We've got a harvesting contractor who wants to stop picking juice oranges by hand, and I'd like us to build him a citrus canopy shaker: a wheeled excavator of the 9-tonne class with a shaking head on its boom. The driver pushes the head into the tree, shakes, and backs out, while a loader with a catch tray works alongside (not ours). He'd take the first few, and I see about 20 a year. It's a mid-price machine. It has to pay for itself against picking crews, but it can't be a cheap one that stands still in the season.

What he needs: fruit up to 5.5 m above the ground, and the head able to work 7 m out from the slew centre. One push should cover at least 2.5 m of height and 1.7 m of width. Shake at 4 to 5 Hz, set from the seat and steady whatever the engine does, with at least 80 mm of stroke. Allow 100 kg of branches hanging on the head. He wants to shift the head half a metre along the row, still square to it, without moving the carrier. Ground slopes up to 5°, and it has to stand safely at full reach on that. The tail must swing within 2.3 m of the slew centre, and the machine must pass 3.2 m gates. Farm bridges limit us to 12 t ready for work. It drives itself between groves at 25 km/h or better, and should level ruts and push prunings aside. Expect dust, juice and leaves all day. There are people about, so one action must stop everything.

We're a normal special-machine builder: cutting, forming, welding, machining, painting and assembly here, with suppliers for castings, forgings, mouldings, rubber, heat treatment, electronics, hydraulics and driveline. Use what suits.

---

**What the tree asks of the machine**

At 5 Hz a crank turns at 31.4 rad/s, so 50 mm of throw means 49 m/s². Shaking forces size the head. Its weight, far out, sizes everything behind it. I estimate the head at 1,045 kg. The worst static case is head plus 100 kg of branches, stretched out over the side on a 5° slope.

**Shaking without shaking the boom**

1. **Cranks, not cylinders.** A single panel of 2.5 × 1.7 m needs about 13 × 8 tines and would weigh some 400 kg. A cylinder moving it ±40 mm at 5 Hz would put 400 × 0.04 × 987 = 16 kN to and fro into the boom. A rotating crank can carry a counterweight.

2. **Four panels, not one.** One large panel on a 50 mm crank needs a weight of about 580 mm radius. Four panels of about 108 kg each make 5.3 kN apiece, and a 30 mm thick sector of 373 mm radius cancels that. Each panel has 7 × 4 tines, 112 in all. The left and right panels toe in by 7°, and the upper and lower ones converge by 4° each.

3. **A stay stops the panel spinning.** The tines whirl 100 mm up and down. At rest the nearest left and right tips are 400 mm apart. The outer rows swing ±93 mm, leaving about 210 mm if the tines are rigid. The panel sways out of its plane, so each stay end has a sealed spherical bearing.

4. **Nylon tines.** Solid steel rods of 32 × 920 mm would weigh 5.8 kg each, or 163 kg a panel. PA6-GF30 rods weigh 1 kg each. I estimate their first mode at 13 Hz when moist.

5. **Bearings for a load that turns.** Weight and panel lie about 0.30 m apart along the shaft, so a couple of 5.3 × 0.30 = 1.6 kNm remains. Over 110 mm between bearing centres that is 14.5 kN each. The load turns with the crank, so the outer rings are pressed in and the inner rings slide on. In the 45 mm journal the couple makes 179 MPa, which cycles only at starts and stops. The shaft is 42CrMo4, with hardened fillets and a ground journal.

6. **Closed beams and soft mounts.** A closed 200 × 80 mm beam carries each hub through both walls and ties all four panel bars. Eight rubber mounts hold the head. They are squeezed 8 mm, against an estimated 7.4 mm of movement.

**Carrying the head eight metres out**

7. **Two-piece boom.** A one-piece boom with a fixed 61° bend would reach 7.3 m. The two-piece boom reaches 8.0 m, so the carrier can stand clear of the canopy. I accept two more cylinders for that. The booms are S355 boxes. At the adjusting cylinders' eye the upper boom sees about 39 kNm. With the boss's hole taken off, 450 cm³ are left, which makes 87 MPa.

8. **Boom swing on a king pin.** Slewing alone turns the head away from the row. Slewing and swinging back, up to 40° either way, moves it 0.75 m sideways from end to end and keeps it square. With the lift cylinder at its relief pressure at full reach, each bush carries 105 kNm / 0.298 m = 352 kN, or 60 MPa over 90 × 65 mm, and 69 MPa with the grease groove and chamfers taken off. That calls for case-hardened steel bushes. The bushes in the booms and arm are bronze.

| Axis | Needs (estimated) | Has, rated |
|---|---|---|
| Lower boom | 96 kNm at 8.0 m, 84 at 7 m | 307 kN × 307 mm = 94 kNm |
| Upper boom | 61 kNm | 97 kNm |
| Arm | 31 kNm stretched, 22 folded with the booms up | 55 kNm stretched, 21 folded |
| Head pitch | 10 kNm | 21 kNm at its weakest |
| Slew, 5° slope | 9 kNm | 20 kNm |
| Boom swing, 5° slope | 9 kNm | 23 kNm at its weakest end |
| Blade, at full traction | 20 kNm | 54 kNm pressing down, 36 holding up at full depth |
| Travel, 5° on soft soil | 17 kN | 1,350 × 16 / 0.485 m = 45 kN |
| Each crank | 65 Nm to start in 1 s, 12 Nm for branches | 130 Nm |

Folded right in with the booms fully up, the arm needs slightly more than its rated pressure, but less than the 28 MPa relief. Steering torque at standstill is not worked out.

**Standing up under it**

9. **Twin tyres.** The outer tyres move the middle of the support from 795 to 925 mm off the centre line. Two rams lock the rocking front axle for work.

10. **Iron and steel in a short tail.** The cast counterweight has ribs and pockets, which keep its walls even. Five steel plates of 345 × 830 × 100 mm fill the pockets. They add 1.1 t at 1.62 m behind the slew axis, or 18 kNm, without lengthening the tail.

**Oil, wires and stopping**

11. **Metered oil.** A regulator passes 48 to 60 L/min whatever the engine speed. A divider feeds two pairs of 100 cm³ motors in series, so 30 L/min gives 300 rpm. At 20 MPa a pair, shaking takes 20 kW of the diesel's 60 kW.

12. **Lines.** Steel pipes run along the booms, with hoses over the joints long enough for their full range. A 12-port rotary joint feeds the undercarriage, so slewing is endless.

13. **Stop button.** It halts the engine and removes pilot pressure. The spools centre and the slew brake closes.

**Making twenty a year**

- Frames, booms, deck, links: laser- or flame-cut plate, welded. Ring seats are milled and pivots line-bored after welding, because welding moves them.
- Head frame and panels: sawn tube with drilled or bored openings. Sockets pass through the bars and are welded to both walls.
- Pins and crank shafts: 42CrMo4, induction-hardened and ground.
- Counterweight: sand-cast, the one piece that needs a pattern.
- Hoods and cab skins: laser-cut sheet, rolled where curved. Cab hoops: bent tube.
- Tines: sawn rod, cross-drilled.
- Bought: axles, transfer box, wheels, slewing ring and drive, cylinders, engine, pump, valves, motors, bearings, mounts, glass, seat.

**Putting it together**

1. Weld and machine the chassis. Fit the axles, slide the cardan shafts back on their splines, bring in the transfer box, then add blade and wheels.
2. Fit the slewing ring and lower the deck. Turn it by hand to bring each outer-race screw over one of four holes in the frame top.
3. Bolt the ballast into the counterweight and hang it. Add the slew drive, batteries, valves, engine, cooler, tanks, hoods and cab.
4. Pin on post, booms, arm, cylinders and links.
5. Pin on the head's adapter, fit the head frame to it on its mounts, then bearings, cranks, motors, stays, panels and tines.
6. Connect, flush, and raise the shaking speed slowly.

For service, each tine is held by one M6 screw. The return filter lifts out through a hatch, and a plugged hole in the deck reaches each inner ring bolt in turn.

**Against the brief**

- 20 a year: suited; only the casting needs a pattern. Mid price: not costed.
- Fruit at 5.5 m: met. With lower boom at 70°, upper at 30° and arm level, the top tips stand at 6.2 m.
- 7 m out: met in length; the tips reach 8.0 m. At 7 m the lower boom has about 10 % in hand at rated pressure, but the crank guards will take part of that, so its lift must be checked with them on. At 8.0 m it needs slightly more than that pressure, within the 28 MPa relief.
- Face 2.5 × 1.7 m: met over the outside, 2.96 × 1.93 m between outer tips. Between the four panels the tips leave gaps of about 0.4 m at rest, so thin growth there may need a second push. Would the buyer accept that? Panels set closer could strike each other.
- 4 to 5 Hz, steady: met by the regulator's range; to be confirmed by test.
- 80 mm stroke: met, 100 mm.
- 100 kg of branches: carried, by the torques above. Dynamic branch loads on the panels are unknown and must be measured.
- Half a metre along the row: met from one end of the swing, with 0.75 m in all. From the middle it is only 0.43 m one way and 0.31 m the other, so the driver must start with the boom swung.
- Stable on 5°: not met yet, and to be tested. I estimate up to 82 % of the tipping load on level ground, and tipping over the outer tyres at 12° with the boom swung. Excavators are rated at no more than 75 %, so the counterweight must grow heavier; how much has to be worked out.
- Tail within 2.3 m: met, about 2.03 m at the corner, which leaves 0.27 m for the heavier counterweight.
- 3.2 m gates: met, 2.8 m over mirror and head with the boom straight.
- 12 t: met on paper, 9.2 t dry and 9.5 t ready. A piece-by-piece estimate gives 10.1 t dry, and the heavier counterweight and the guards come on top, so the first machine must be weighed.
- 25 km/h: met, 30 km/h.
- Ruts and prunings: met by the 2.34 m blade.
- Dust and juice: crank and stay bearings are sealed; life to be tested.
- One action stops everything: provided, but only from the driver's seat. The cranks have no brake, so run-down must be timed. A stop button on each side of the house must join the driver's, and the manifold needs a brake valve: the 65 Nm that start a crank in 1 s also stop it in 1 s.

Weak spots: the crank weights have no guard, so people must stand clear. Each needs a fixed guard on its upright, whose weight the lift, tipping and rubber mount sums must then include. Nothing times the cranks, so their couples can add. With arm and head folded right in, the tines can reach the cab and front tyres, and only the driver prevents it. Stops in the arm and pitch cylinders must end the fold before that; their lengths have to be worked out for all boom, swing and slew positions, and cost some reach close in. The crank shaft must be tested for fatigue: the weight of panel and branches adds an estimated 60 MPa that reverses with every turn, on top of the couple's 179 MPa.

The model below still lacks these changes. No machine may go out until the heavier counterweight, the guards, the cylinder stops, the outside stop buttons and the crank brake are in it, and the buyer must answer on the gaps before the first head is built.

design.py (build123d, millimetres) builds the pieces and their assembly, and ends with product, the parts list, where each made piece names the folder of its shop programs. Its other words: bodies: what moves as one, the first standing still; joins: how the copies of a body hold; joints: a tree, each at 0 in the pose drawn; loops: pins that close a linkage; couples: gears, screws, belts and cables; followers: pushed along until they touch; rolls: how it runs on the floor; cables: drawn only; order: each copy with the way it comes from, and how far; show: about six seconds of the product at work; along: threaded on before the wire is fixed; digs: goes into the ground; yearly: how many are made in a year; spec: the ratings, loads, sizes and flows of such a product; drives: what moves each axis; tools: tool points with their payload; unit: two parts of one bought reducer or screw. Part 1 of 6:

FILE: design.py
"""Citrus canopy shaker on a 9 t wheeled excavator. x forward, y to the left, z up; side-view points are (x, z)."""

import functools
import math

from build123d import *


S355, S235, DC01, ALLOY, BRONZE = "structural steel S355", "mild steel S235", "steel DC01", "alloy steel 42CrMo4", "phosphor bronze"
ORANGE, BLACK, WHITE, GREY = "#f6872b paint", "#191a1d paint", "#f1f2ee paint", "dark grey paint"

# Pivots: induction-hardened pins in greased, flanged bushes, kept by a cross bolt through a welded collar. Collars and bush seats are line-bored after welding.
HUGE, BIG, SMALL, PIN_PLAY = 90, 60, 50, 0.2
EAR = 25  # every fork's cheek
COLLAR = {HUGE: (125, 35), BIG: (90, 35), SMALL: (76, 26)}  # diameter, length
SPIGOT = {HUGE: 110, BIG: 76, SMALL: 64}
KEEPER, KEEPER_L = {HUGE: 12, BIG: 12, SMALL: 10}, {HUGE: 150, BIG: 110, SMALL: 90}
BUSH = {HUGE: (100, 120, 60), BIG: (72, 100, 50), SMALL: (62, 86, 45)}  # seat, flange, length
BOSS = {BIG: 110, SMALL: 95}
BUSH_FLANGE, BUSH_PRESS, END_FLOAT, WELD_GAP = 5, 0.09, 0.5, 0.4
SHIM = 1.5  # nominal: a pack of 0 to 3 on each flange takes up the scatter of a welded fork's width
THRUST = BUSH_FLANGE + SHIM + END_FLOAT
TOOLING = 8.5  # holes by which a plate is screwed down for boring
CLEVIS, LIFT_CLEVIS, T_EYE, LUG_R = 36, 41, 120, 60  # half gaps round a cylinder's eye, and the radius of a lug
KING_R, BLADE_ARM_R, TRUNNION_R = 100, 65, 85
KING_NIPPLE, BLADE_NIPPLE, TRUNNION_NIPPLE, FORK_NIPPLE = -60, 75, -45, 12  # three angles, and a depth from the bush's flange

# Undercarriage
AXLE_X, TYRE_R, TYRE_W, RIM_R, TWIN = 1200, 485, 230, 254, 260
HUB_FACE, HUB_BACK, DISC, WHEEL_PCD, WHEEL_PILOT = 913, 757, 12, 275, 221  # DIN 74361 eight-bolt disc wheel
STEER_Y, STEER_ARM, STEER_RANGE, ROCK = 650, (-170, 25), 30, 7
STEER_FOOT, STEER_LEVEL, TRACK_LEVEL = (-150, -200), 45, -150
FRAME_END, FRAME_Y, FRAME_T, FRAME_TOP, FRAME_BELLY, FRAME_ARCH = 1490, 400, 25, 960, 600, 700
AXLE_PAD, PAD_T = 95, 20
AXLE_BOLTS = [(x, y) for x in (-90, 90) for y in (-50, 50)]
TRUNNION_X, TRUNNION_D, TRUNNION_SEAT, TRUNNION_T = 215, HUGE, BUSH[HUGE][0], 50
TRUNNION_BOLTS = [(y, z) for y in (-110, 110) for z in (650, 740)]
LOCK_Y, LOCK_Z, LOCK_STROKE = 445, 720, 56
LOCK_BOLTS = [(x, z) for x in (-70, 70) for z in (40, 150)]
BOX_X, BOX_HALF, BOX_FLANGE, CARDAN = -20, 150, 200, 680
CARDAN_PCD, CARDAN_SPIGOT, CARDAN_SLIP = 101.5, (75, 2), 3  # ISO 7646 (DIN) flange 120: eight M10 of grade 10.9 hold 2400 N m by friction
BOX_BOLTS = [(y, z) for y in (-90, 90) for z in (660, 790)]
REAR_INPUT, FRONT_INPUT = BOX_X - BOX_FLANGE - CARDAN + AXLE_X, AXLE_X - BOX_X - BOX_FLANGE - CARDAN
AXLE_RATIO = 16
STEP_X, STEP_Z, STEP_W, STEP_Y, TREADS = 80, 840, 380, 1180, (400, 775)  # the third step is the foothold in the skirt
BLADE_PIVOT, BLADE_FOOT, BLADE_EYE = (-1570, 450), (-1575, 860), (-2200, 600)
BLADE_W, BLADE_ARM_Y, BLADE_BEAM, BLADE_BEAM_SIZE, BLADE_RANGE = 2340, 300, (-2220, 450), 140, (-22, 6)
BLADE_BEAM_WALL, BLADE_JAW, JAW_GAP = 12.5, (35, 20), 0.5  # each arm forks round the beam: a jaw's depth at its root and at its tip
HEEL_Z, FRAME_HEEL = BLADE_PIVOT[1] - 90, (50, 130, 40)  # the sides run down behind the blade's pivots: width at the foot and at the belly, radius there
BLADE_FACE = [(-2400, 665), (-2300, 560, 150), (-2300, 340, 150), (-2400, 235)]  # working face
BLADE_T, EDGE, EDGE_L, EDGE_BEVEL, EDGE_BOLTS = 10, (120, 15), 2300, (45, 8), (8, 300)  # cutting edge: width, thickness; angle, land; count, pitch

# Slewing ring, module 8
RING_Z, RING_RACE, RING_OD, INNER_PCD, OUTER_PCD, RING_BOLTS = 1035, 796, 900, 750, 850, 32
INNER_H, OUTER_H, MODULE, RING_TEETH, PINION_TEETH = 60, 70, 8, 86, 13
SEAT_T, REGISTER, REGISTER_PLAY, INNER_REGISTER = 25, 5, 0.1, 720  # each race lies on a seat and in a register that are milled after welding
TOWER_BORE, DECK_RING, OUTER_SINK, ACCESS_D = 670, (960, 800), 28, 30
DRIVE_ANGLE, DRIVE_PCD, DRIVE_PILOT = 240, 290, 200
SWIVEL_D, SWIVEL_PCD, SWIVEL_FLATS = 140, 190, 100

# Upper structure
DECK_Z, DECK_T, DECK_Y, TAIL_X, TAIL_DEPTH, HALF_W = 1140, 20, 520, -1570, 155, 1130
FLOOR, SKIRT_TOP, SKIRT_W, SKIRT_END, FLOOR_T, BEAM_WALL = DECK_Z + DECK_T, 1420, 100, 250, 12, 8
WEBS, WEB_T, WEB_HOLES, BULKHEAD_X, BULKHEAD_TOP = (-445, 75), 20, [(0, 1260), (-520, 1300), (-680, 1300)], 250, 1640
WEB_TAIL_TOP, WEB_HAUNCH = 1260, (-880, 1310, -1100)  # low under the engine; the haunch that carries the counterweight: its knee, and where it runs out
RIGHT_NOSE, LEFT_NOSE, NOSE_R, HEAD_LAMP = (400, -740), (470, 150), 120, (-860, 1320)
LEFT_BEAM_END, FOOTHOLD = -100, (280, 140)  # under the free part of the doorway
TAIL_WALL, TAIL_RIB, TAIL_RIBS = 45, 40, (4, 420)
TAIL_BOLTS = [(TAIL_RIBS[1] * k, z) for k in (-1.5, -0.5, 0.5, 1.5) for z in (1230, 1370)]  # into the ribs
POCKET_DEPTH, BALLAST, BALLAST_BOLTS = TAIL_DEPTH - 10 - TAIL_WALL, (345, 830, 100), [(0, -100), (0, 280)]
HOOD_TOP, HOOD_KNEE, HOOD_LEAN, HOOD_R, HOOD_T, HOOD_FRONT, HOOD_SEAM, FIRE_WALL = 2105, 1890, 75, 110, 2, -355, -1032, -830
RAIL, TOP_RAIL, RAIL_Y, SEAM, SHOE_T = (40, 40, 5), (60, 40, 5), 880, 4, 8
HOOD_POSTS, POST_BOLT, HOOD_INNER = [(-1530, -RAIL_Y), (HOOD_SEAM, -RAIL_Y), (-1530, RAIL_Y)], (0, 55), 115
RIGHT_SCREWS, LEFT_SCREWS, SILL_BOLT_X = (-1490, -1090, -970, -420), (-1490, -890), (-1430, -930)
HAND_RAIL_X, HAND_RAIL_BENDS, HAND_RAIL_Y, HAND_RAIL_D = (-570, 5), (3010, -240, 2150), -945, 25  # its two legs; its top, where that ends, and the knee
RAIL_PAD, RAIL_FOOT_T, RAIL_BOLTS = (30, 52, 12), 10, [(0, -35), (0, 35)]
GRILLE_X, GRILLE_W, GRILLE_PITCH = -1330, 300, 18
COWL, BREATHER, DIPSTICK, DIPSTICK_D = (-960, -480), (-655, -942), (-480, -942), 34
INTAKE, INTAKE_SPIGOT_L, INTAKE_Z, INTAKE_R = (80, 2), 45, 1930, 85  # the diesel draws outside air from the cowl, by a hose to the air cleaner
LID, LID_HALF, LID_HINGES, LID_LOCK, BOWS = (-1500, -1120), 690, (-450, 450), -1170, (-1515, -1120)
KNUCKLE_R, HINGE_PITCH, COVER_OPEN = 8, 40, 160  # each cover swings past centre onto the stops of its hinges
DOOR_LOCK, LOCK_D, LOCK_TURN, DOOR_CORNER, GROMMET_D = (-1500, 1700), 22, 90, 60, 25
ENGINE = (-1220, 0, 1520)  # crank axis
ENGINE_FEET = [(x, y) for x in (-270, 270) for y in (-300, 400)]
ENGINE_FRONT, ENGINE_REAR, PUMP_PCD, FAN_Z, COOLER_Y, COOLER_FEET = -330, 520, 162, 100, -620, 240
SHROUD_L, DUCT_X, FLOOR_VENT = 115, -900, (-1275, -900)  # the blades stand two thirds of their depth in the shroud
CHARGER, CHARGER_BOLTS = (-420, 900), [(-145, 0), (145, 0)]
# Two-piece rubber mounts of engine and cab: the plate floats between load half and rebound ring, clear of sleeve and bolt
MOUNT_D, MOUNT_H, MOUNT_PLATE, MOUNT_NECK, REBOUND_H, SLEEVE, SNUBBER_T = 75, 25, 20, 44, 20, (28, 5), 5
SLEEVE_L = MOUNT_H + MOUNT_PLATE + REBOUND_H
OIL_TANK, OIL_TANK_SIZE, TANK_T, ROOF_T = (-640, -790), (400, 440, 720), 4, 10
OIL_TANK_BOLTS = [(x, y) for x in (-220, 220) for y in (-160, 160)]
FILTER_AT, SUCTION, RETURNS = (80, 110), (-770, 1500), (-680, 1380)
DRAIN, DRAIN_BORE, DRAIN_WAY = (-780, -900), 16, 100  # the cock hangs from the tank's floor through the deck
HATCH, HATCH_FRAME, HATCH_SCREWS, SIGHT_D = 256, (300, 210, 5), 220, 50  # over the return filter: side; the frame outside, inside, thick; pitch; a hole over the gauge
SUCTION_BORE, SUCTION_SPIGOT, SUCTION_HOSE = 63, 70, 84  # 200 L/min flow at 1.1 m/s
FUEL_WALL = [(-345, -1125), (95, -1125, 90), (255, -860, 90), (255, -610)]
FUEL_TOP, FUEL_CAP, FUEL_BEAMS, FUEL_BOLT_Y, SKIRT_BOLT_X = 1820, (-90, -790), (-150, 150), -570, 215
VALVE, VALVE_PITCH, VALVE_SECTIONS, VALVE_H = (-640, -180), 42, 9, 230
VALVE_BOLTS = [(x, y) for x in (-110, 110) for y in (-215, 215)]
REGULATOR_L, REGULATOR_H, REGULATOR_SCREWS = 70, 170, [(0, 135), (0, 215)]  # on the back of the shaker's section
BATTERIES, BATTERY = [(-975, 715), (-975, 905)], (242, 175, 190)  # EN 50342 size L2
CAB_Y, CAB_FLOOR, CAB_FLOOR_T, CAB_TUBE, CAB_R, CAB_T = 150, 1427, 8, 70, 140, 2
CAB_LINE = [(-775, 1435), (-775, 2940), (300, 2985), (435, 1750), (435, 1435)]
CAB_MID, CAB_SPAN = (CAB_Y + HALF_W) / 2, HALF_W - CAB_Y - CAB_TUBE
CAB_BEAMS, CAB_MOUNT_Y, CAB_PAD_T, CAB_HEADER = (-740, 180), (290, 960), 20, 150
SIDE_WINDOW = [(-700, 2070, 60), (280, 2070, 50), (190, 2880, 90), (-700, 2845, 90)]
DOORWAY = [(-725, 1490, 40), (375, 1490, 40), (375, 1750, 100), (240, 2925, 110), (-725, 2885, 110)]
FRONT_WINDOW, FRONT_WINDOWS, REAR_WINDOW, REAR_WINDOW_Z = (800, 480), (275, 810), (740, 600), 2470
GLASS_LAP, ROOF_EYES, CAB_BUFFER = 20, (-560, 40), (-752, 2790)  # every pane overlaps the steel by this much
GASKET_T, PANE_T, MIRROR = 3, 5, (309, HALF_W + CAB_T, 2800)
HINGE_X, HINGE_Z, LATCH, LATCH_SCREWS, GRAB_RAIL = -770, (1560, 1980), (290, 1900), [(0, -30), (0, 30)], (60, 630)
DOOR_GAP, DOOR_SEAL, DOOR_TUBE = 3.5, (8, 5), (30, 2.5)  # the seal is squeezed 30 %
SEAT_X, CONSOLE_X, CONSOLE_Y, COLUMN_X, PEDALS, SWING_PEDAL = -330, -300, 330, 230, (170, 200), (40, 300)
BRAKE_BODY = (90, 60, 120)  # the brake valve hangs through the floor: ahead of its pedal, diameter, depth
BOARD_AT, BOARD, BOARD_T, BOARD_HOLES, STANDOFF = (-630, CAB_MID), (110, 160), 2, (50, 74), 30
PLUG_X = {"battery": -35, "valve": -18, "lamps": 4, "boom": 30, "stop": -33, "switches": -14, "gate": -1, "column": 24}  # the first four at the board's left end
LOOM_Y, LOOM_SLOT, PILOT_HOLE, PEDAL_HOLE, FLOOR_HOLE = 125, (48, 12), (80, CAB_MID), (340, CAB_MID), 90
HOSE, PILOT, HARNESS, WIRE = 20, 16, 10, 7  # diameters of lines
LEADS = {"plus": ("battery", 3, 5), "minus": ("battery", -3, 5), "pilot": ("valve", -4, WIRE), "shaker": ("valve", 4, WIRE), "head lamp": ("lamps", -5, WIRE), "work lamp": ("lamps", 5, WIRE),
         "boom": ("boom", 0, HARNESS)}  # plug, place on it, diameter

# Swing post and boom, each link in its own frame with x along it
KING, SWING_RANGE, SWING_LEVER, SWING_FOOT = (580, -250), 40, (0, -340), (-315, -640)
FORK_Z, LUG_T, KING_T, FORK_TAIL = (1266, 1561), 50, BUSH[HUGE][2], (-100, 75)
POST_Y, POST_WEB, FOOT, LIFT_FOOT = 154, 230, (150, 1760), (370, 1480)
LOWER_L, LOWER_Y, LOWER_ANGLE, LOWER_RANGE, LOWER_R = 1890, 125, 50, (-43, 37), (90, 105)
UPPER_L, UPPER_Y, UPPER_ANGLE, UPPER_RANGE, UPPER_R = 1930, 98, -11, (-25, 45), (95, 115)
ARM_L, ARM_Y, ARM_ANGLE, ARM_RANGE, ARM_R = 1670, 72, -47.5, (-90, 30), (100, 80)
HEAD_ANGLE, HEAD_RANGE = -4, (-117, 3)
SIDE_T, FLANGE_T, ARM_TOP_T, DOUBLER_T, BEND_R = 10, 8, 12, 15, 32
LIFT_EYE, ADJUST_EYE, ADJUST_Y, STANDOFF_AT = (1580, -285), (1345, -30), 205, (1560, -50)
ARM_FOOT, ARM_EYE, PITCH_FOOT = (320, 310), (-420, 370), (-70, 420)
LINK_PIVOT, SIDE_LINK, H_LINK, H_PIN, H_PLATE_Y = (1450, 0), 470, 480, (100, 250), 62
LOWER_TOP, LOWER_BOTTOM = [(90, 83), (1730, 96)], [(90, -90), (1320, -200), (1690, 80)]
UPPER_TOP, UPPER_BOTTOM = [(50, 108), (225, 204, 130), (1670, 122)], [(60, -88), (1660, -104)]
ARM_TOP, ARM_BOTTOM = [(-85, 45), (-4, 281), (1350, 82), (1600, 73)], [(30, -92), (1600, -73)]
LOWER_BAFFLES, UPPER_BAFFLES, ARM_BAFFLES = (100, 900), (260, 412, 1640), (62, 1340)
WORK_LAMP = (1220, 30)
PIPE_D, PIPE_L, CLAMP_SPAN, TIERS, STAGGER = 20, 1050, 760, (24, 68), (0, -60)  # DIN 2353 20S nuts are 42 across their corners: pipes lie 44 or more apart, with their ends staggered
# Each circuit has one section of the main valve and one column of two pipes on the lower boom, at this y: port A feeds the lower pipe, port B the upper.
CIRCUITS, LOWER_PIPE_X = {"shaker": (5, 96), "upper boom": (6, 40), "arm": (7, -40), "head pitch": (8, -96)}, 500
TEE_X, TEE, ARM_CLAMP = 140, (90, 100, 55), (330, 70)  # the tee block on the upper boom, and the clamp on the arm's side
UPPER_PIPES, UPPER_PIPE_X, ARM_CLIPS = 82, 620, (450, 950)

# Shaker head
ADAPTER_X, HEAD_PLATE_T, HEAD_MID = 400, MOUNT_PLATE, 200
# The head's eight mounts are squeezed further than they ever move: 2.4 under its weight, 3.4 with the branches, and up to 4 more by the cranks
HEAD_MOUNT_D, HEAD_MOUNT_FREE, HEAD_SQUEEZE, HEAD_NECK, HEAD_SLEEVE, HEAD_SNUBBER_T = 100, 50, 8, 55, (32, 7), 6
HEAD_MOUNT_H = HEAD_MOUNT_FREE - HEAD_SQUEEZE
HEAD_SLEEVE_L = 2 * HEAD_MOUNT_H + HEAD_PLATE_T
HEAD_BOLTS = [(y, HEAD_MID + z) for y in (-180, -60, 60, 180) for z in (-170, 170)]
BEAM_X, BEAM = ADAPTER_X + 2 * HEAD_PLATE_T + HEAD_MOUNT_H, (250, 200, 5, 1710)  # deep, high, wall, long
UPRIGHT, UPRIGHT_AT, SHAFT_RISE, UPRIGHT_END = (120, 140, 5), (BEAM_X + BEAM[0] / 2, 750), 815, 110
UPRIGHT_SHOE = (240, 190, 25)
TOE_IN, TOE_DOWN, BRACE, BRACE_FOOT, BRACE_RISE = 7, 4, (48, 3), (BEAM_X + 40, 305), 520
LANES, LANE_RISE, UPRIGHT_CLIPS = (-25, 25, 0), 24, (300, 480)  # two pipes and a lead run up the back of each upright
MANIFOLD_ROWS, BEAM_CLIP_Y = (35, 75), 455  # ports for the lower and the upper motor, at both ends
THROW, WEIGHT_R, WEIGHT_ANGLE, WEB = 50, 373, 45, (106, 30)
BEARING, SPACER, HOUSING_SEAT, HUB_SEAT = (45, 85, 28), 82, -69, 170  # sealed spherical roller bearing BS2-2209
BEARING_SPAN = 2 * BEARING[2] + SPACER
HOUSING, HOUSING_D, HUB = (-180, 80), 110, (160, 320)
MOTOR_PILOT, MOTOR_BOLTS, MOTOR_SHAFT = 82.55, [(-53.2, 0), (53.2, 0)], 25  # SAE J744 A, two-bolt flange
COUPLING, CRANK_FLANGE, CRANK_PCD, WEB_SEAT = (-152, 75), (120, 12), 90, 20
ROWS, ROW_PITCH, COLUMNS, COLUMN_PITCH = 7, 210, 4, 250
# At 5 Hz a panel's overhang turns 1.1 kN m round its hub. A closed beam takes this to all four bars: the hub's weld toes then see 24 MPa either way, the bars 21 and the rails 18, under their fatigue limits.
GRID_RAIL, STAY_RAIL, GRID_BAR, BAR_L, RAIL_L = (40, 40, 2), (60, 40, 4), (60, 60, 2.5), 1510, 830
HUB_BEAM, HUB_CAP_T = (80, 200, 4), 3  # deep, wide, wall
HUB_BOX, HUB_BOX_L, DIAPHRAGM = (*HUB_BEAM[:2], 5), 140, (6, 6)  # the beam's middle lies between two diaphragms: thick, proud all round
HUB_ARM_Y = HUB_BOX_L / 2 + DIAPHRAGM[0]
GRID_WEB, SOCKET_RELIEF = (302, 2), 46  # wide, thick; the hole round a socket's tail and its weld
RAIL_Z = 212
BAR_Z = RAIL_Z + GRID_RAIL[1]
HUB_BEAM_Z, SOCKET_Z = BAR_Z - HUB_BEAM[0], BAR_Z + GRID_BAR[1]
SOCKET, SOCKET_L, SOCKET_SCREW, TINE_D, TINE_L = (40, 3.5), 110, 30, 32, 920
SOCKET_TAIL, THROUGH_HOLE = GRID_BAR[1] + 3, 40.25  # sockets and frame studs pass through their tubes and are welded to both walls
STAY_X, STAY_Y, STAY_Z, STAY_T = (STAY_RAIL[0] - BAR_L) / 2, 1.5 * COLUMN_PITCH, 172, 12
STAY_PIN, STAY_BORE, STAY_SEAT, STAY_BALL = 20, 35, 16, 29  # spherical plain bearing ISO 12240-1, GE 20: bore, outside, inner ring's width, sphere
STAY_L, STUD_PAD = math.hypot(STAY_Y, THROW), (80, 10, 50)

# ---------------------------------------------------------------- sketches and features

X, Y, Z = Vector(1, 0, 0), Vector(0, 1, 0), Vector(0, 0, 1)
PIECES, FEATURES = {}, []
PITCH = {3: 0.5, 4: 0.7, 5: 0.8, 6: 1, 8: 1.25, 10: 1.5, 12: 1.75, 16: 2, 20: 2.5}  # ISO 261, coarse
CLEAR = {3: 3.4, 4: 4.5, 5: 5.5, 6: 6.6, 8: 9, 10: 11, 12: 13.5, 16: 17.5, 20: 22}  # ISO 273, medium


def polar(radius, angle):
    return radius * math.cos(math.radians(angle)), radius * math.sin(math.radians(angle))


def circle_of(count, diameter, start=0):
    return [polar(diameter / 2, start + 360 * k / count) for k in range(count)]


def spaced(count, pitch):
    return [(k - (count - 1) / 2) * pitch for k in range(count)]


def grid(xs, ys):
    return [(x, y) for x in xs for y in ys]


def level(x, a, b):
    """The height at x of the straight line through a and b."""
    return a[1] + (x - a[0]) * (b[1] - a[1]) / (b[0] - a[0])


def path(corners, closed=False):
    """Straights and arcs through corners (x, y); (x, y, radius) is a rounded one."""
    points, spans, edges = [Vector(c[0], c[1]) for c in corners], [], []
    for k, (corner, at) in enumerate(zip(corners, points)):
        if len(corner) < 3 or not corner[2]:
            spans.append((at,))
            continue
        back, on = (points[k - 1] - at).normalized(), (points[(k + 1) % len(points)] - at).normalized()
        half = math.radians(back.get_angle(on)) / 2
        leg, rise = corner[2] / math.tan(half), corner[2] / math.sin(half) - corner[2]
        spans.append((at + back * leg, at + (back + on).normalized() * rise, at + on * leg))
    for span, after in zip(spans, spans[1:] + spans[:1]):
        edges += [Edge.make_three_point_arc(*span)] if len(span) == 3 else []
        if (closed or after is not spans[0]) and (span[-1] - after[0]).length > 1e-6:
            edges.append(Edge.make_line(span[-1], after[0]))
    return edges


def flat(edges, plane):
    face = Face(Wire(edges))
    return plane * (face if face.normal_at().Z > 0 else -face)


def outline(*corners, plane=Plane.XY):
    return flat(path(corners, closed=True), plane)


def oblong(x0, x1, y0, y1, radius=0, plane=Plane.XY):
    return outline((x0, y0, radius), (x1, y0, radius), (x1, y1, radius), (x0, y1, radius), plane=plane)


def square(side, radius):
    return oblong(-side / 2, side / 2, -side / 2, side / 2, radius)


def wrap(*circles, plane=Plane.XY):
    """The outline drawn anticlockwise round circles (x, y, radius); radius 0 is a corner, a negative one a hollow."""
    tangents, edges = [], []
    for (x0, y0, r0), (x1, y1, r1) in zip(circles, circles[1:] + circles[:1]):
        angle = math.degrees(math.atan2(y1 - y0, x1 - x0) - math.acos((r0 - r1) / math.hypot(x1 - x0, y1 - y0)))
        tangents.append((Vector(x0, y0) + Vector(polar(r0, angle)), Vector(x1, y1) + Vector(polar(r1, angle))))
    for circle, before, line in zip(circles, tangents[-1:] + tangents, tangents):
        edges += [Edge.make_tangent_arc(before[1], before[1] - before[0], line[0])] if circle[2] else []
        edges.append(Edge.make_line(*line))
    return flat(edges, plane)


def beside(corners, gap):
    """The corners of the line that runs gap to the left of these."""
    points = [Vector(c[0], c[1]) for c in corners]
    lefts = [Z.cross(b - a).normalized() for a, b in zip(points, points[1:])]
    moved = [at + (a + b) * (gap / (1 + a.dot(b))) for at, a, b in zip(points, lefts[:1] + lefts, lefts + lefts[-1:])]
    return [(p.X, p.Y, *c[2:]) for p, c in zip(moved, corners)]


def grown(corners, gap):
    """A closed anticlockwise outline of rounded corners, gap larger all round."""
    return [(x, y, r + gap) for x, y, r in beside([corners[-1], *corners, corners[0]], -gap)[1:-1]]


def strip(thickness, radius, corners, plane=Plane.XY):
    """The section of a bent sheet: one face runs through the corners, the metal lies to its left; (x, y, r) has an inner radius of its own."""
    near, far = [corners[0]], [beside(corners, thickness)[0]]
    for a, b, c, other in zip(corners, corners[1:], corners[2:], beside(corners, thickness)[1:]):
        left, inner = (b[0] - a[0]) * (c[1] - b[1]) > (b[1] - a[1]) * (c[0] - b[0]), b[2] if len(b) > 2 else radius
        near.append((*b[:2], inner + thickness * left))
        far.append((*other[:2], inner + thickness * (not left)))
    return outline(*near, corners[-1], beside(corners, thickness)[-1], *far[::-1], plane=plane)


def toothed(teeth, root, tip, thickness):
    """The outline of involute teeth, 20 degrees; a tooth, thickness wide on the pitch circle, lies on +x."""
    pitch, base = MODULE * teeth / 2, MODULE * teeth / 2 * math.cos(math.radians(20))
    involute = lambda r: math.sqrt(max(r / base, 1) ** 2 - 1) - math.acos(min(base / r, 1))
    half = lambda r: math.degrees(thickness / 2 / pitch + involute(pitch) - involute(r))
    radii, edges = (root, (root + tip) / 2, tip), []
    for k in range(teeth):
        up, down = ([polar(r, 360 * k / teeth + side * half(r)) for r in radii] for side in (-1, 1))
        edges += [Edge.make_three_point_arc(*up), Edge.make_line(up[-1], down[-1]), Edge.make_three_point_arc(*down[::-1]), Edge.make_line(down[0], polar(root, 360 * (k + 1) / teeth - half(root)))]
    return flat(edges, Plane.XY)


def side_view(y):
    """Sketch x and z at this y; it extrudes toward -y."""
    return Plane.XZ.offset(-y)


def end_view(x):
    """Sketch y and z at this x; it extrudes toward +x."""
    return Plane.YZ.offset(x)


def plan_view(z):
    return Plane.XY.offset(z)


def block(x0, x1, y0, y1, z0, z1, radius=0, mode=Mode.ADD):
    extrude(oblong(x0, x1, y0, y1, radius, plan_view(z0)), z1 - z0, mode=mode)


def at_x(x, points):
    return [(x, y, z) for y, z in points]


def at_y(y, points):
    return [(x, y, z) for x, z in points]


def at_z(z, points):
    return [(x, y, z) for x, y in points]


def shifted(by, points):
    return [(by[0] + a, by[1] + b) for a, b in points]


def through(diameter, *points):
    """Round openings across a side plate."""
    cut(diameter, at_y(-200, points), Y, 400)


def rod(diameter, starts, way, length, mode=Mode.ADD):
    """Round bosses from each start along way."""
    extrude([Face(Wire.make_circle(diameter / 2, Plane(Vector(at), z_dir=way))) for at in starts], length, mode=mode)


def cut(diameter, starts, way=Z, depth=200):
    """Round openings that are cut with the outline, or come with a bought part."""
    rod(diameter, starts, way, depth, Mode.SUBTRACT)


def machined(kind, diameter, starts, way, depth):
    cut(diameter, starts, way, depth)
    FEATURES.extend({"kind": kind, "d": diameter, "at": Vector(at), "way": Vector(way), "depth": depth} for at in starts)


drill, tap, bore = (functools.partial(machined, kind) for kind in ("drill", "tap", "bore"))


def grease_way(radius, seat, angle, z):
    """From a nipple in the round end of a lug to the bush in its bore."""
    at, way = Vector(*polar(radius, angle), z), -Vector(polar(1, angle))
    drill(6.8, [at], way, radius - seat / 2 + 1)
    tap(8, [at], way, 12)


def turned(*corners):
    """A body of revolution about z: corners (diameter, z) from the lower end up the outside and down the bore; (diameter, z, c) is chamfered."""
    points, profile = [Vector(c[0] / 2, c[1]) for c in corners], []
    for k, (corner, at) in enumerate(zip(corners, points)):
        profile += [at + (points[j % len(points)] - at).normalized() * corner[2] for j in (k - 1, k + 1)] if len(corner) > 2 else [at]
    revolve(outline(*((p.X, p.Y) for p in profile), plane=Plane.XZ), Axis.Z)
    FEATURES.append({"kind": "turn", "profile": [(2 * p.X, p.Y) for p in profile]})


def lathed(axis, *corners):
    """The round body of a bought part about x, y or z: corners (along, diameter), or (along, diameter, radius) where rounded."""
    plane = Plane((0, 0, 0), x_dir=axis, z_dir=Z if axis != Z else Y)
    revolve(outline((corners[0][0], 0), *((c[0], c[1] / 2, *c[2:]) for c in corners), (corners[-1][0], 0), plane=plane), Axis((0, 0, 0), axis))


def ring(outer, inner, z0, z1, edge=0.5):
    turned((inner, z0, edge), (outer, z0, edge), (outer, z1, edge), (inner, z1, edge))


def groove(seat, floor, z, width):
    revolve(oblong(seat / 2, floor / 2, z, z + width, plane=Plane.XZ), Axis.Z, mode=Mode.SUBTRACT)
    FEATURES.append({"kind": "groove", "seat": seat, "floor": floor, "z": z, "width": width})


def root_fillet(diameter, z, radius):
    """Rounds the inside corner where this diameter meets the shoulder at z."""
    fillet(edges().filter_by(GeomType.CIRCLE).filter_by(lambda e: math.hypot(2 * e.radius - diameter, e.arc_center.Z - z) < 1e-6), radius)
    FEATURES.append({"kind": "fillet", "d": diameter, "z": z, "r": radius})


def keyway(bore_d, width, depth, length):
    """DIN 6885 hub keyway on the +x side of a bore along z."""
    block(0, bore_d / 2 + depth, -width / 2, width / 2, 0, length, mode=Mode.SUBTRACT)
    FEATURES.append({"kind": "keyway", "w": width, "to": bore_d / 2 + depth, "length": length})


def keyseat(shaft_d, width, depth, z, length):
    """DIN 6885 shaft keyseat on the +x side, its middle at z."""
    extrude(wrap((0, z - (length - width) / 2, width / 2), (0, z + (length - width) / 2, width / 2), plane=end_view(shaft_d / 2 - depth)), depth + 1, mode=Mode.SUBTRACT)
    FEATURES.append({"kind": "keyseat", "top": shaft_d / 2, "w": width, "depth": depth, "z": z, "length": length})


def sawn(section, length, start=Z, end=Z):
    """Stock along z from 0: section (d,), (d, wall) or (w, h, wall); start and end are the normals of its two cuts."""
    if len(section) == 3:
        w, h, wall = section
        stock = {"type": "box", "w": w, "h": h, "wall": wall, "r": 2 * wall}
        face = oblong(-w / 2, w / 2, -h / 2, h / 2, 2 * wall) - oblong(wall - w / 2, w / 2 - wall, wall - h / 2, h / 2 - wall, wall)
    else:
        stock = {"type": "tube" if section[1:] else "round", **dict(zip(("d", "wall"), section))}
        face = Face(Wire.make_circle(section[0] / 2), [Wire.make_circle(section[0] / 2 - wall) for wall in section[1:]])
    spare = 2 * section[0]
    extrude(Pos(0, 0, -spare) * face, length + 2 * spare, dir=Z)
    split(bisect_by=Plane((0, 0, 0), z_dir=start), keep=Keep.TOP)
    split(bisect_by=Plane((0, 0, length), z_dir=end), keep=Keep.BOTTOM)
    FEATURES.append({"kind": "saw", "section": stock, "length": length, "start": start, "end": end})


def bent_tube(diameter, wall, radius, *corners):
    """A tube, or with no wall a rod, bent in the x-y plane through its corners."""
    line = Wire(path([corners[0], *((*c, radius) for c in corners[1:-1]), corners[-1]]))
    start = Plane(Vector(corners[0]), z_dir=Vector(corners[1]) - Vector(corners[0]))
    sweep(Face(Wire.make_circle(diameter / 2, start), [Wire.make_circle(diameter / 2 - wall, start)] * bool(wall)), line)
    FEATURES.append({"kind": "bend", "d": diameter, "wall": wall, "radius": radius, "corners": corners})


def listed(name, entry, build):
    """Builds a piece once, enters it in the parts list, and keeps its features for the shop."""
    FEATURES.clear()
    part = build()
    part.label, part.features = name, list(FEATURES)
    taps = [{"male": False, "d": f["d"], "pitch": PITCH[f["d"]], "from": f["at"], "to": f["at"] + f["way"] * f["depth"]} for f in FEATURES if f["kind"] == "tap"]
    PIECES[name] = {**entry, "threads": taps} if taps and "bought" in entry else entry
    return part


def entered(build, **entry):
    name = build.__name__.removeprefix("make_").replace("_", " ").capitalize()
    make = functools.cache(functools.wraps(build)(lambda: listed(name, entry, build)))
    make.entry = entry
    return make


def made(material, finish, **more):
    return lambda build: entered(build, **{"folder": build.__name__.removeprefix("make_"), "material": material, "finish": finish, **more})


def bought(what, finish, kg=0, **more):
    return lambda build: entered(build, bought=what, finish=finish, **({"grams": round(kg * 1000)} if kg else {}), **more)


# ---------------------------------------------------------------- where the links stand


def facing(way, *points):
    """Places whose z points along way."""
    return [Plane(Vector(at), z_dir=way).location for at in points]


def point(frame, x, y, z):
    return (frame * Pos(x, y, z)).position


def heading(frame, way):
    return point(frame, *way) - frame.position


def seen(frame, at, y=0):
    """A side-view point of a link."""
    return point(frame, at[0], y, at[1])


def aimed(start, end, pin=Y):
    """The frame of a cylinder or link: x from start to end, y along its pins."""
    return Plane(start, x_dir=end - start, z_dir=(end - start).cross(pin)).location


def hinged(frame, at, angle):
    return frame * Pos(at[0], 0, at[1]) * Rot(0, -angle, 0)


def rod_pin(head_angle):
    """Where the side links and the H-link meet, in the arm's frame."""
    pivot, pin = Vector(LINK_PIVOT), Vector(ARM_L, 0) + Vector(H_PIN).rotate(Axis.Z, head_angle - ARM_ANGLE)
    span = (pin - pivot).length
    opening = math.degrees(math.acos((span**2 + SIDE_LINK**2 - H_LINK**2) / (2 * span * SIDE_LINK)))
    return tuple(pivot + (pin - pivot).normalized().rotate(Axis.Z, opening) * SIDE_LINK)[:2]


def lengths(foot, eye, pivot, axis, turns):
    """A cylinder's length between pins: as drawn, shut and open."""
    ends = [(pivot + (eye - pivot).rotate(Axis((0, 0, 0), axis), turn) - foot).length for turn in turns]
    return (eye - foot).length, math.floor(min(ends)) - 1, math.ceil(max(ends)) + 1


def upright_frame(side, up):
    """z runs along an upright from the beam, x toward the tines."""
    return Pos(UPRIGHT_AT[0], side * UPRIGHT_AT[1], HEAD_MID) * Rot(0, 0, -side * TOE_IN) * Rot(90 - 90 * up, 0, 0) * Pos(0, 0, BEAM[1] / 2 + UPRIGHT_SHOE[2]) * Rot(0, TOE_DOWN, 0)


HERE = Location()
POST = Pos(*KING, 0)
LOWER = hinged(POST, FOOT, LOWER_ANGLE)
UPPER = hinged(LOWER, (LOWER_L, 0), UPPER_ANGLE - LOWER_ANGLE)
ARM = hinged(UPPER, (UPPER_L, 0), ARM_ANGLE - UPPER_ANGLE)
HEAD = hinged(ARM, (ARM_L, 0), HEAD_ANGLE - ARM_ANGLE)
FRONT_AXLE, REAR_AXLE = Pos(AXLE_X, 0, TYRE_R), Pos(-AXLE_X, 0, TYRE_R)
DRIVE_AT = polar(MODULE * (RING_TEETH - PINION_TEETH) / 2, DRIVE_ANGLE)
SIDES = {"right": -1, "left": 1}
CORNERS = {f"{row} {name}": (side, up) for row, up in (("upper", 1), ("lower", -1)) for name, side in SIDES.items()}
# Each crank's frame on the head: z along its shaft, x away from the beam. Right and left cranks are drawn 180 degrees apart, but nothing times them.
# Each weight cancels its own panel's force. At 5 Hz a turning couple of 1.6 kN m and 2.3 kN in the stay are left: the frame is sized for these, and the head rocks on its mounts at 2.5 Hz, well under them.
WHIRLS = {name: upright_frame(side, up) * Plane((0, 0, SHAFT_RISE), x_dir=Z, z_dir=X).location for name, (side, up) in CORNERS.items()}
PHASE = {name: side * up for name, (side, up) in CORNERS.items()}
CRANKS, PANELS, STAYS = ([f"{name} {what}" for name in CORNERS] for what in ("crank", "panel", "stay"))
WHEELS = [f"{axle} {name} wheel" for axle in ("rear", "front") for name in SIDES]
ROD_PIN = seen(ARM, rod_pin(HEAD_ANGLE))
STEER_PIN = {side: (STEER_ARM[0], side * (STEER_Y - STEER_ARM[1])) for side in SIDES.values()}

# Cylinders: the body that carries the foot, the body that carries the eye, foot, eye, the way of the pins
CYLINDERS = {
    "blade": ("chassis", "blade", seen(HERE, BLADE_FOOT), seen(HERE, BLADE_EYE), -Y),
    "steering": ("front axle", "right knuckle", point(FRONT_AXLE, *STEER_FOOT, STEER_LEVEL), point(FRONT_AXLE, *STEER_PIN[-1], STEER_LEVEL), Z),
    "swing": ("house", "post", Vector(*SWING_FOOT, FORK_Z[0]), point(POST, *SWING_LEVER, FORK_Z[0]), Z),
    "lift": ("post", "lower boom", seen(POST, LIFT_FOOT), seen(LOWER, LIFT_EYE), -Y),
    **{f"{name} adjusting": ("lower boom", "upper boom", seen(LOWER, LIFT_EYE, side * ADJUST_Y), seen(UPPER, ADJUST_EYE, side * ADJUST_Y), Y) for name, side in SIDES.items()},
    "arm": ("upper boom", "arm", seen(UPPER, ARM_FOOT), seen(ARM, ARM_EYE), Y),
    "pitch": ("arm", "side links", seen(ARM, PITCH_FOOT), ROD_PIN, Y),
}
STROKES = {
    "blade": lengths(*CYLINDERS["blade"][2:4], seen(HERE, BLADE_PIVOT), Y, BLADE_RANGE),
    "steering": lengths(*CYLINDERS["steering"][2:4], point(FRONT_AXLE, 0, -STEER_Y, 0), Z, (-STEER_RANGE, STEER_RANGE)),
    "swing": lengths(*CYLINDERS["swing"][2:4], POST.position, Z, (-SWING_RANGE, SWING_RANGE)),
    "lift": lengths(*CYLINDERS["lift"][2:4], LOWER.position, -Y, LOWER_RANGE),
    **{f"{name} adjusting": lengths(*CYLINDERS[f"{name} adjusting"][2:4], UPPER.position, -Y, UPPER_RANGE) for name in SIDES},
    "arm": lengths(*CYLINDERS["arm"][2:4], ARM.position, -Y, ARM_RANGE),
    "pitch": (math.dist(PITCH_FOOT, rod_pin(HEAD_ANGLE)), *(round(math.dist(PITCH_FOOT, rod_pin(HEAD_ANGLE + turn))) + spare for turn, spare in zip(HEAD_RANGE[::-1], (-2, 2)))),
}

FRAMES = {
    "chassis": HERE, "blade": HERE, "front axle": FRONT_AXLE, "drive line": Pos(0, 0, TYRE_R),
    "track rod": aimed(*(point(FRONT_AXLE, *STEER_PIN[side], TRACK_LEVEL) for side in SIDES.values()), Z),
    **{f"{name} knuckle": FRONT_AXLE * Pos(0, side * STEER_Y, 0) for name, side in SIDES.items()},
    **{f"{name} lock ram": Pos(AXLE_X, side * LOCK_Y, TYRE_R + AXLE_PAD) for name, side in SIDES.items()},
    **{f"{axle} {name} wheel": frame * Rot(-90 * side, 0, 0) for axle, frame in (("rear", REAR_AXLE), ("front", FRONT_AXLE)) for name, side in SIDES.items()},
    "house": HERE, "slew pinion": Pos(*DRIVE_AT, 0) * Rot(0, 0, DRIVE_ANGLE), "post": POST, "lower boom": LOWER, "upper boom": UPPER, "arm": ARM, "head": HEAD,
    "side links": aimed(seen(ARM, LINK_PIVOT), ROD_PIN), "H-link": aimed(ROD_PIN, seen(HEAD, H_PIN)),
    **{f"{name} barrel": aimed(foot, eye, pin) for name, (_, _, foot, eye, pin) in CYLINDERS.items()},
    **{f"{name} rod": aimed(foot, eye, pin) * Pos(STROKES[name][0], 0, 0) for name, (_, _, foot, eye, pin) in CYLINDERS.items()},
    **{f"{name} crank": HEAD * whirl * Rot(0, 0, 90 + 90 * PHASE[name]) for name, whirl in WHIRLS.items()},
    **{f"{name} panel": HEAD * whirl * Pos(PHASE[name] * THROW, 0, 0) for name, whirl in WHIRLS.items()},
    **{f"{name} stay": HEAD * whirl * Pos(STAY_X, 0, STAY_Z) * Rot(0, 0, math.degrees(math.atan2(STAY_Y, THROW)) + 90 - 90 * PHASE[name]) for name, whirl in WHIRLS.items()},
}


def across(at):
    """A pin's place in a side view: z toward the right side."""
    return Pos(at[0], 0, at[1]) * Rot(90, 0, 0)


CHEEK_Y = ADJUST_Y + CLEVIS
ADJUST_LOCK = 138  # a cross bolt through the boss locks the adjusting pin; its hole lies square to the cylinders, in the neutral plane
KING_MID, KING_HALF = sum(FORK_Z) / 2, (FORK_Z[1] - FORK_Z[0]) / 2 + CLEVIS
# Pins: the body that holds them, place, diameter, half the gap between the cheeks
PIVOTS = {
    "blade foot": ("chassis", across(BLADE_FOOT) * Rot(0, 0, 180), SMALL, CLEVIS),
    "blade eye": ("blade", across(BLADE_EYE) * Rot(0, 0, 90), SMALL, CLEVIS),
    **{f"{name} blade pivot": ("chassis", Pos(0, side * BLADE_ARM_Y, 0) * across(BLADE_PIVOT) * Rot(90 + 90 * side, 0, 0) * Rot(0, 0, 90), SMALL, CLEVIS) for name, side in SIDES.items()},
    "swing foot": ("house", Pos(*SWING_FOOT, FORK_Z[0]), SMALL, CLEVIS),
    "swing eye": ("post", Pos(*SWING_LEVER, FORK_Z[0]), SMALL, CLEVIS),
    "king": ("post", Pos(0, 0, KING_MID) * Rot(0, 0, -90), HUGE, KING_HALF),
    "boom foot": ("post", across(FOOT), BIG, POST_Y),
    "lift foot": ("post", across(LIFT_FOOT) * Rot(0, 0, 90), BIG, LIFT_CLEVIS),
    "lift eye": ("lower boom", across(LIFT_EYE), BIG, CHEEK_Y),
    "knuckle": ("lower boom", across((LOWER_L, 0)), BIG, LOWER_Y),
    "arm foot": ("upper boom", across(ARM_FOOT), SMALL, CLEVIS),
    "arm pivot": ("upper boom", across((UPPER_L, 0)), BIG, UPPER_Y),
    "arm eye": ("arm", across(ARM_EYE), SMALL, CLEVIS),
    "pitch foot": ("arm", across(PITCH_FOOT), SMALL, CLEVIS),
    "link pivot": ("side links", across((0, 0)) * Rot(0, 0, 90), SMALL, UPPER_Y),
    "pitch eye": ("side links", across((SIDE_LINK, 0)) * Rot(0, 0, 90), SMALL, UPPER_Y),
    "head pivot": ("head", across((0, 0)) * Rot(0, 0, 90), SMALL, UPPER_Y),
    "head link": ("head", across(H_PIN), SMALL, UPPER_Y),
}


# ---------------------------------------------------------------- standard parts

HEXAGON = {3: (5.5, 2), 6: (10, 4), 8: (13, 5.3), 10: (16, 6.4), 12: (18, 7.5), 16: (24, 10), 20: (30, 12.5)}  # across flats, head


def hexagon(flats, z, height):
    extrude(outline(*circle_of(6, flats / math.cos(math.pi / 6)), plane=plan_view(z)), height)


def hexagon_bolt(d, length):
    with BuildPart() as part:
        hexagon(HEXAGON[d][0], 0, HEXAGON[d][1])
        rod(d, [(0, 0, 0)], -Z, length)
    return part.part


def socket_screw(d, length):
    with BuildPart() as part:
        lathed(Z, (-length, d), (0, d), (0, HEXAGON[d][0]), (d, HEXAGON[d][0]))
    return part.part


def screws(name, standard, shape, lock=""):
    """A family of screws, called with diameter and length."""
    return functools.cache(lambda d, length: listed(f"{name} M{d}x{length}", {"bought": f"{standard} M{d}x{length}{lock}", "finish": "zinc steel" if d < 16 else "blackened steel"}, lambda: shape(d, length)))


bolt, cap_screw = screws("Bolt", "ISO4017", hexagon_bolt), screws("Cap screw", "ISO4762", socket_screw)
# Wherever the cranks or the drive line shake them, or the thread must be oil-tight
locking_bolt, locking_screw = screws("Locking bolt", "ISO4017", hexagon_bolt, " with locking patch"), screws("Locking screw", "ISO4762", socket_screw, " with locking patch")
flange_bolt = screws("Flange bolt", "ISO4017", hexagon_bolt, " grade 10.9 with locking patch")


@functools.cache
def button_screw(d, length):
    def build():
        with BuildPart() as part:
            lathed(Z, (-length, d), (0, d), (0, 1.75 * d), (0.22 * d, 1.75 * d), (0.55 * d, 0.7 * d))
        return part.part
    return listed(f"Button screw M{d}x{length}", {"bought": f"ISO7380 M{d}x{length}", "finish": "zinc steel"}, build)


@functools.cache
def lock_nut(d):
    def build():
        with BuildPart() as part:
            hexagon(HEXAGON[d][0], 0, {6: 5.2, 10: 8.4, 12: 10.8}[d])
            lathed(Z, (d / 2, 1.45 * d), ({6: 7, 10: 11.4, 12: 14.4}[d], 1.25 * d))
            cut(d, [(0, 0, 0)])
        return part.part
    return listed(f"Lock nut M{d}", {"bought": f"ISO7040 M{d}", "finish": "zinc steel"}, build)


@bought("grease nipple DIN 71412 A M8", "zinc steel", 0.006, threads=[{"male": True, "d": 8, "pitch": 1.25, "from": [0, 0, 0], "to": [0, 0, -7]}])
def make_grease_nipple():
    with BuildPart() as part:
        hexagon(9, 0, 4)
        lathed(Z, (-7, 8), (2, 8), (2, 5), (7, 5), (9, 6.5), (11, 4))
    return part.part


def mount_half(outer, height, neck, sleeve):
    """The load half of a mount, with the neck that stands in the plate."""
    top = height + MOUNT_PLATE - 1
    turned((sleeve, 0), (outer, 0, 2), (outer, height, 2), (neck, height), (neck, top, 2), (sleeve, top))


@bought("load half of a two-piece mount 75 for a plate of 20; the pair gives 0.9 kN/mm along and 0.6 across", "black rubber", 0.14, material="rubber NR")
def make_rubber_mount():
    """Drawn as the bolt squeezes it, 2 under its free height."""
    with BuildPart() as part:
        mount_half(MOUNT_D, MOUNT_H, MOUNT_NECK, SLEEVE[0])
    return part.part


@bought("rebound half of a two-piece mount 75", "black rubber", 0.09, material="rubber NR")
def make_rebound_ring():
    with BuildPart() as part:
        ring(MOUNT_D, SLEEVE[0], 0, REBOUND_H, 2)
    return part.part


@made(S355, "zinc steel")
def make_mount_sleeve():
    with BuildPart() as part:
        sawn(SLEEVE, SLEEVE_L)
    return part.part


@made(S355, "zinc steel")
def make_snubbing_washer():
    with BuildPart() as part:
        rod(MOUNT_D, [(0, 0, 0)], Z, SNUBBER_T)
        cut(CLEAR[16], [(0, 0, 0)])
    return part.part


def lipped(hole, wall):
    """Corners of a rubber neck that snaps into a hole in a wall under z = 0."""
    return (-wall - 5, hole - 2), (-wall - 1, hole + 1.4), (-wall, hole + 1.4), (-wall, hole), (0, hole)


def grommet(hole, wall):
    lathed(Z, *lipped(hole, wall), (0, hole + 5), (3, hole + 5, 1.5))
    cut(hole - 7, [(0, 0, 3)], -Z)


@bought("open grommet for a 25 hole in a wall of 3", "black rubber", 0.004, material="rubber EPDM")
def make_sheet_grommet():
    with BuildPart() as part:
        grommet(GROMMET_D, WALL_T)
    return part.part


@bought("open grommet for a 90 hole in a wall of 8", "black rubber", 0.025, material="rubber EPDM")
def make_floor_grommet():
    with BuildPart() as part:
        grommet(FLOOR_HOLE, CAB_FLOOR_T)
    return part.part


# ---------------------------------------------------------------- pins, collars, bosses and bushes


def keeper_z(d, half):
    return half + EAR + COLLAR[d][1] / 2

def pin(d, half, ends=(1,)):
    """A ground pin through both cheeks and their collars, cross-drilled for the keeper bolt."""
    end, size = half + EAR + COLLAR[d][1], d - PIN_PLAY
    edge = 2 if end <= 150 else 0.5  # ground on pins that are too long for the lathe
    turned((0, -end), (size, -end, edge), (size, end, edge), (0, end))
    drill(CLEAR[KEEPER[d]], [(size / 2, 0, way * keeper_z(d, half)) for way in ends], -X, size)


def collar(d, spigot):
    outer, length = COLLAR[d]
    turned(*([(d, -spigot, 1), (SPIGOT[d], -spigot, 1), (SPIGOT[d], 0), (outer, 0)] if spigot else [(d, 0, 1), (outer, 0, 1)]), (outer, length, 2), (d, length, 1))
    drill(CLEAR[KEEPER[d]], [(outer / 2, 0, length / 2)], -X, outer)


def bush(d, seat, flange, length, *grease):
    """Pressed in with its grease holes, on +x, toward the nipple."""
    outer = seat + BUSH_PRESS
    turned((d, -BUSH_FLANGE, 1), (flange, -BUSH_FLANGE, 0.5), (flange, 0), (outer, 0), (outer, length, 1), (d, length, 1))
    for z in grease:
        drill(4, [(outer / 2, 0, z)], -X, (outer - d) / 2 + 0.5)


def boss(d, fork):
    """A tube across a link, between the cheeks of a fork, with a bush seat at each end and a grease hole."""
    half, (seat, _, length) = fork - THRUST, BUSH[d]
    turned((seat, -half, 1), (BOSS[d], -half, 2), (BOSS[d], half, 2), (seat, half, 1), (seat, half - length - 1), (d + 5, half - length - 1), (d + 5, length + 1 - half), (seat, length + 1 - half))
    tap(8, [(BOSS[d] / 2, 0, 0)], -X, (BOSS[d] - d) / 2)


@made(ALLOY, ORANGE)
def make_cylinder_pin():
    with BuildPart() as part:
        pin(SMALL, CLEVIS)
    return part.part


@made(ALLOY, ORANGE)
def make_link_pin():
    with BuildPart() as part:
        pin(SMALL, UPPER_Y, (1, -1))
    return part.part


@made(ALLOY, BLACK, folder="cylinder_pin")
def make_blade_pin():
    with BuildPart() as part:
        pin(SMALL, CLEVIS)
    return part.part


@made(ALLOY, BLACK, folder="link_pin")
def make_head_pin():
    with BuildPart() as part:
        pin(SMALL, UPPER_Y, (1, -1))
    return part.part


@made(ALLOY, ORANGE)
def make_king_pin():
    with BuildPart() as part:
        pin(HUGE, KING_HALF)
    return part.part


@made(ALLOY, ORANGE)
def make_boom_foot_pin():
    with BuildPart() as part:
        pin(BIG, POST_Y)
    return part.part


@made(ALLOY, ORANGE)
def make_lift_foot_pin():
    with BuildPart() as part:
        pin(BIG, LIFT_CLEVIS)
    return part.part


@made(ALLOY, ORANGE)
def make_lift_eye_pin():
    with BuildPart() as part:
        pin(BIG, CHEEK_Y)
    return part.part


@made(ALLOY, ORANGE)
def make_knuckle_pin():
    with BuildPart() as part:
        pin(BIG, LOWER_Y)
    return part.part


@made(ALLOY, ORANGE)
def make_adjusting_pin():
    with BuildPart() as part:
        pin(BIG, CHEEK_Y - EAR, (1, -1))
        drill(CLEAR[KEEPER[BIG]], [(0, (BIG - PIN_PLAY) / 2, ADJUST_LOCK)], -Y, BIG - PIN_PLAY)
    return part.part


@made(ALLOY, ORANGE)
def make_arm_pin():
    with BuildPart() as part:
        pin(BIG, UPPER_Y)
    return part.part


@made(S355, ORANGE)
def make_king_collar():
    with BuildPart() as part:
        collar(HUGE, EAR - 1)
    return part.part


@made(S355, ORANGE)
def make_large_collar():
    with BuildPart() as part:
        collar(BIG, EAR - 1)
    return part.part


@made(S355, ORANGE)
def make_small_collar():
    with BuildPart() as part:
        collar(SMALL, EAR - 1)
    return part.part


@made(S355, BLACK, folder="small_collar")
def make_black_collar():
    with BuildPart() as part:
        collar(SMALL, EAR - 1)
    return part.part


@made(S355, ORANGE)
def make_end_ring():
    with BuildPart() as part:
        collar(BIG, 0)
    return part.part


@made(BRONZE, "bronze")
def make_large_bush():
    with BuildPart() as part:
        bush(BIG, *BUSH[BIG])
    return part.part


@made("case-hardening steel 16MnCr5", "steel")
def make_king_bush():
    """Case-hardened and ground, good for 100 MPa: the two bushes, 298 apart, bear the boom's greatest moment of 105 kN m at 60 MPa."""
    with BuildPart() as part:
        bush(HUGE, *BUSH[HUGE], KING_T / 2)
        groove(HUGE, HUGE + 3, KING_T / 2 - 3, 6)  # carries the grease round to the loaded side
    return part.part


@functools.cache
def shim(d):
    def build():
        with BuildPart() as part:
            rod(BUSH[d][1], [(0, 0, -BUSH_FLANGE)], -Z, SHIM)
            cut(d + 0.2, [(0, 0, 0)], -Z)
        return part.part
    return listed(f"Shim {d}", {"bought": f"pack of hardened pin shims {d} x {BUSH[d][1]}, in steps of 0.5", "finish": "steel", "material": "spring steel"}, build)


@made(BRONZE, "bronze")
def make_small_bush():
    with BuildPart() as part:
        bush(SMALL, *BUSH[SMALL], FORK_NIPPLE, LUG_T / 2)
    return part.part


@made(S355, ORANGE)
def make_foot_boss():
    with BuildPart() as part:
        boss(BIG, POST_Y)
    return part.part


@made(S355, ORANGE)
def make_knuckle_boss():
    with BuildPart() as part:
        boss(BIG, LOWER_Y)
    return part.part


@made(S355, ORANGE)
def make_arm_boss():
    with BuildPart() as part:
        boss(BIG, UPPER_Y)
    return part.part


@made(S355, ORANGE)
def make_link_boss():
    with BuildPart() as part:
        boss(SMALL, UPPER_Y)
    return part.part


@made(S355, ORANGE)
def make_fork_boss():
    with BuildPart() as part:
        ring(BOSS[SMALL], BUSH[SMALL][0], CLEVIS, UPPER_Y - THRUST, 1)
        grease_way(BOSS[SMALL] / 2, BUSH[SMALL][0], 0, UPPER_Y - THRUST - FORK_NIPPLE)
    return part.part


@made(S355, ORANGE)
def make_spacer_boss():
    with BuildPart() as part:
        ring(COLLAR[BIG][0], BIG, T_EYE, ADJUST_Y - CLEVIS, 1)
    return part.part


ADJUST_BOSS_L, BORING_STOCK = 2 * (ADJUST_Y - CLEVIS), 2  # on the diameter


@made(S355, ORANGE)
def make_adjusting_boss():
    """One tube through both sides of the upper boom, between the eyes of the adjusting cylinders."""
    with BuildPart() as part:
        sawn((COLLAR[BIG][0], (COLLAR[BIG][0] - BIG + BORING_STOCK) / 2), ADJUST_BOSS_L)
        cut(BIG, [(0, 0, 0)], Z, ADJUST_BOSS_L)
        drill(CLEAR[KEEPER[BIG]], [(0, COLLAR[BIG][0] / 2, ADJUST_BOSS_L / 2 + ADJUST_LOCK)], -Y, COLLAR[BIG][0])
    return part.part


# ---------------------------------------------------------------- cylinders, bought with their eyes bushed

# Bore, outside, rod, barrel length, pin, half the clevis
RAMS = {"blade": (90, 105, 50, 480, SMALL, CLEVIS), "swing": (90, 105, 50, 615, SMALL, CLEVIS), "lift": (125, 143, 70, 1060, BIG, LIFT_CLEVIS), "right adjusting": (90, 105, 55, 990, BIG, CLEVIS),
        "arm": (100, 118, 60, 1135, SMALL, CLEVIS), "pitch": (90, 105, 55, 1010, SMALL, CLEVIS)}
RAMS["left adjusting"] = RAMS["right adjusting"]
CAP, PISTON, PORT_X, PORT_H = 110, 50, 160, 35
PORTS = [PORT_X + x for x in spaced(2, 48)]  # A fills the cap end, B the rod end


def ram_name(name):
    return f"hydraulic cylinder {RAMS[name][0]}/{RAMS[name][2]} x {STROKES[name][2] - STROKES[name][1]}, 28 MPa, with load-holding valve"


def eye(d, clevis, neck):
    rod(d + 40, [(0, 1 - clevis, 0)], Y, 2 * clevis - 2)
    block(min(neck, 0), max(neck, 0), 6 - clevis, clevis - 6, -d / 2 - 8, d / 2 + 8)
    through(d, (0, 0))


def barrel(name):
    bore_d, outer, rod_d, length, d, clevis = RAMS[name]
    lathed(X, (CAP - 22, outer, 15), (length - 60, outer), (length - 60, outer + 12), (length - 12, outer + 12), (length - 12, rod_d + 25), (length, rod_d + 25))
    eye(d, clevis, CAP - 20)
    block(PORT_X - 45, PORT_X + 45, -30, 30, 0, outer / 2 + PORT_H, 5)
    block(length - 110, length - 75, -16, 16, 0, outer / 2 + PORT_H - 3, 4)
    rod(16, [(PORT_X, 0, outer / 2 + 20)], X, length - 100 - PORT_X)
    cut(bore_d, [(CAP, 0, 0)], X, STROKES[name][2] - STROKES[name][1] + PISTON)
    cut(rod_d + 0.2, [(CAP, 0, 0)], X, length)


def piston_rod(name):
    bore_d, _, rod_d, _, d, clevis = RAMS[name]
    back = CAP - STROKES[name][1]
    lathed(X, (back, bore_d - 0.2), (back + PISTON, bore_d - 0.2), (back + PISTON, rod_d), (-d, rod_d))
    eye(d, clevis, -d - 15)


@bought(ram_name("blade"), BLACK, 14)
def make_blade_barrel():
    with BuildPart() as part:
        barrel("blade")
    return part.part


@bought(ram_name("blade"), "chrome", 9)
def make_blade_rod():
    with BuildPart() as part:
        piston_rod("blade")
    return part.part


@bought(ram_name("swing"), ORANGE, 17)
def make_swing_barrel():
    with BuildPart() as part:
        barrel("swing")
    return part.part


@bought(ram_name("swing"), "chrome", 13)
def make_swing_rod():
    with BuildPart() as part:
        piston_rod("swing")
    return part.part


@bought(ram_name("lift"), ORANGE, 42)
def make_lift_barrel():
    with BuildPart() as part:
        barrel("lift")
    return part.part


@bought(ram_name("lift"), "chrome", 50)
def make_lift_rod():
    with BuildPart() as part:
        piston_rod("lift")
        rod(BIG + 40, [(0, 1 - T_EYE, 0)], Y, 2 * T_EYE - 2)  # a cross tube for an eye: it loads the pin next to the boom's sides
        through(BIG, (0, 0))
    return part.part


@bought(ram_name("right adjusting"), ORANGE, 23)
def make_adjusting_barrel():
    with BuildPart() as part:
        barrel("right adjusting")
    return part.part


@bought(ram_name("right adjusting"), "chrome", 23)
def make_adjusting_rod():
    with BuildPart() as part:
        piston_rod("right adjusting")
    return part.part


@bought(ram_name("arm"), ORANGE, 33)
def make_arm_barrel():
    with BuildPart() as part:
        barrel("arm")
    return part.part


@bought(ram_name("arm"), "chrome", 28)
def make_arm_rod():
    with BuildPart() as part:
        piston_rod("arm")
    return part.part


@bought(ram_name("pitch"), ORANGE, 23)
def make_pitch_barrel():
    with BuildPart() as part:
        barrel("pitch")
    return part.part


@bought(ram_name("pitch"), "chrome", 22)
def make_pitch_rod():
    with BuildPart() as part:
        piston_rod("pitch")
    return part.part


# ---------------------------------------------------------------- chassis

FRAME_IN, FRAME_MID, FRAME_UNDER = FRAME_Y - FRAME_T, FRAME_Y - FRAME_T / 2, FRAME_TOP - FRAME_T
LOCK_HOLES = shifted((AXLE_X, LOCK_Z), LOCK_BOLTS)
HOSE_WAYS = [(-250, 850), (250, 850)]
OUTER_HOLES = circle_of(RING_BOLTS, OUTER_PCD, DRIVE_ANGLE + 180 / RING_BOLTS)
SCREW_WAYS = [OUTER_HOLES[k] for k in (8, 12, 24, 28)]  # the house is slewed to bring each screw of the outer race over one of these


def cross_plate(bottom):
    extrude(oblong(-FRAME_IN, FRAME_IN, bottom, FRAME_UNDER, plane=end_view(0)), FRAME_T)
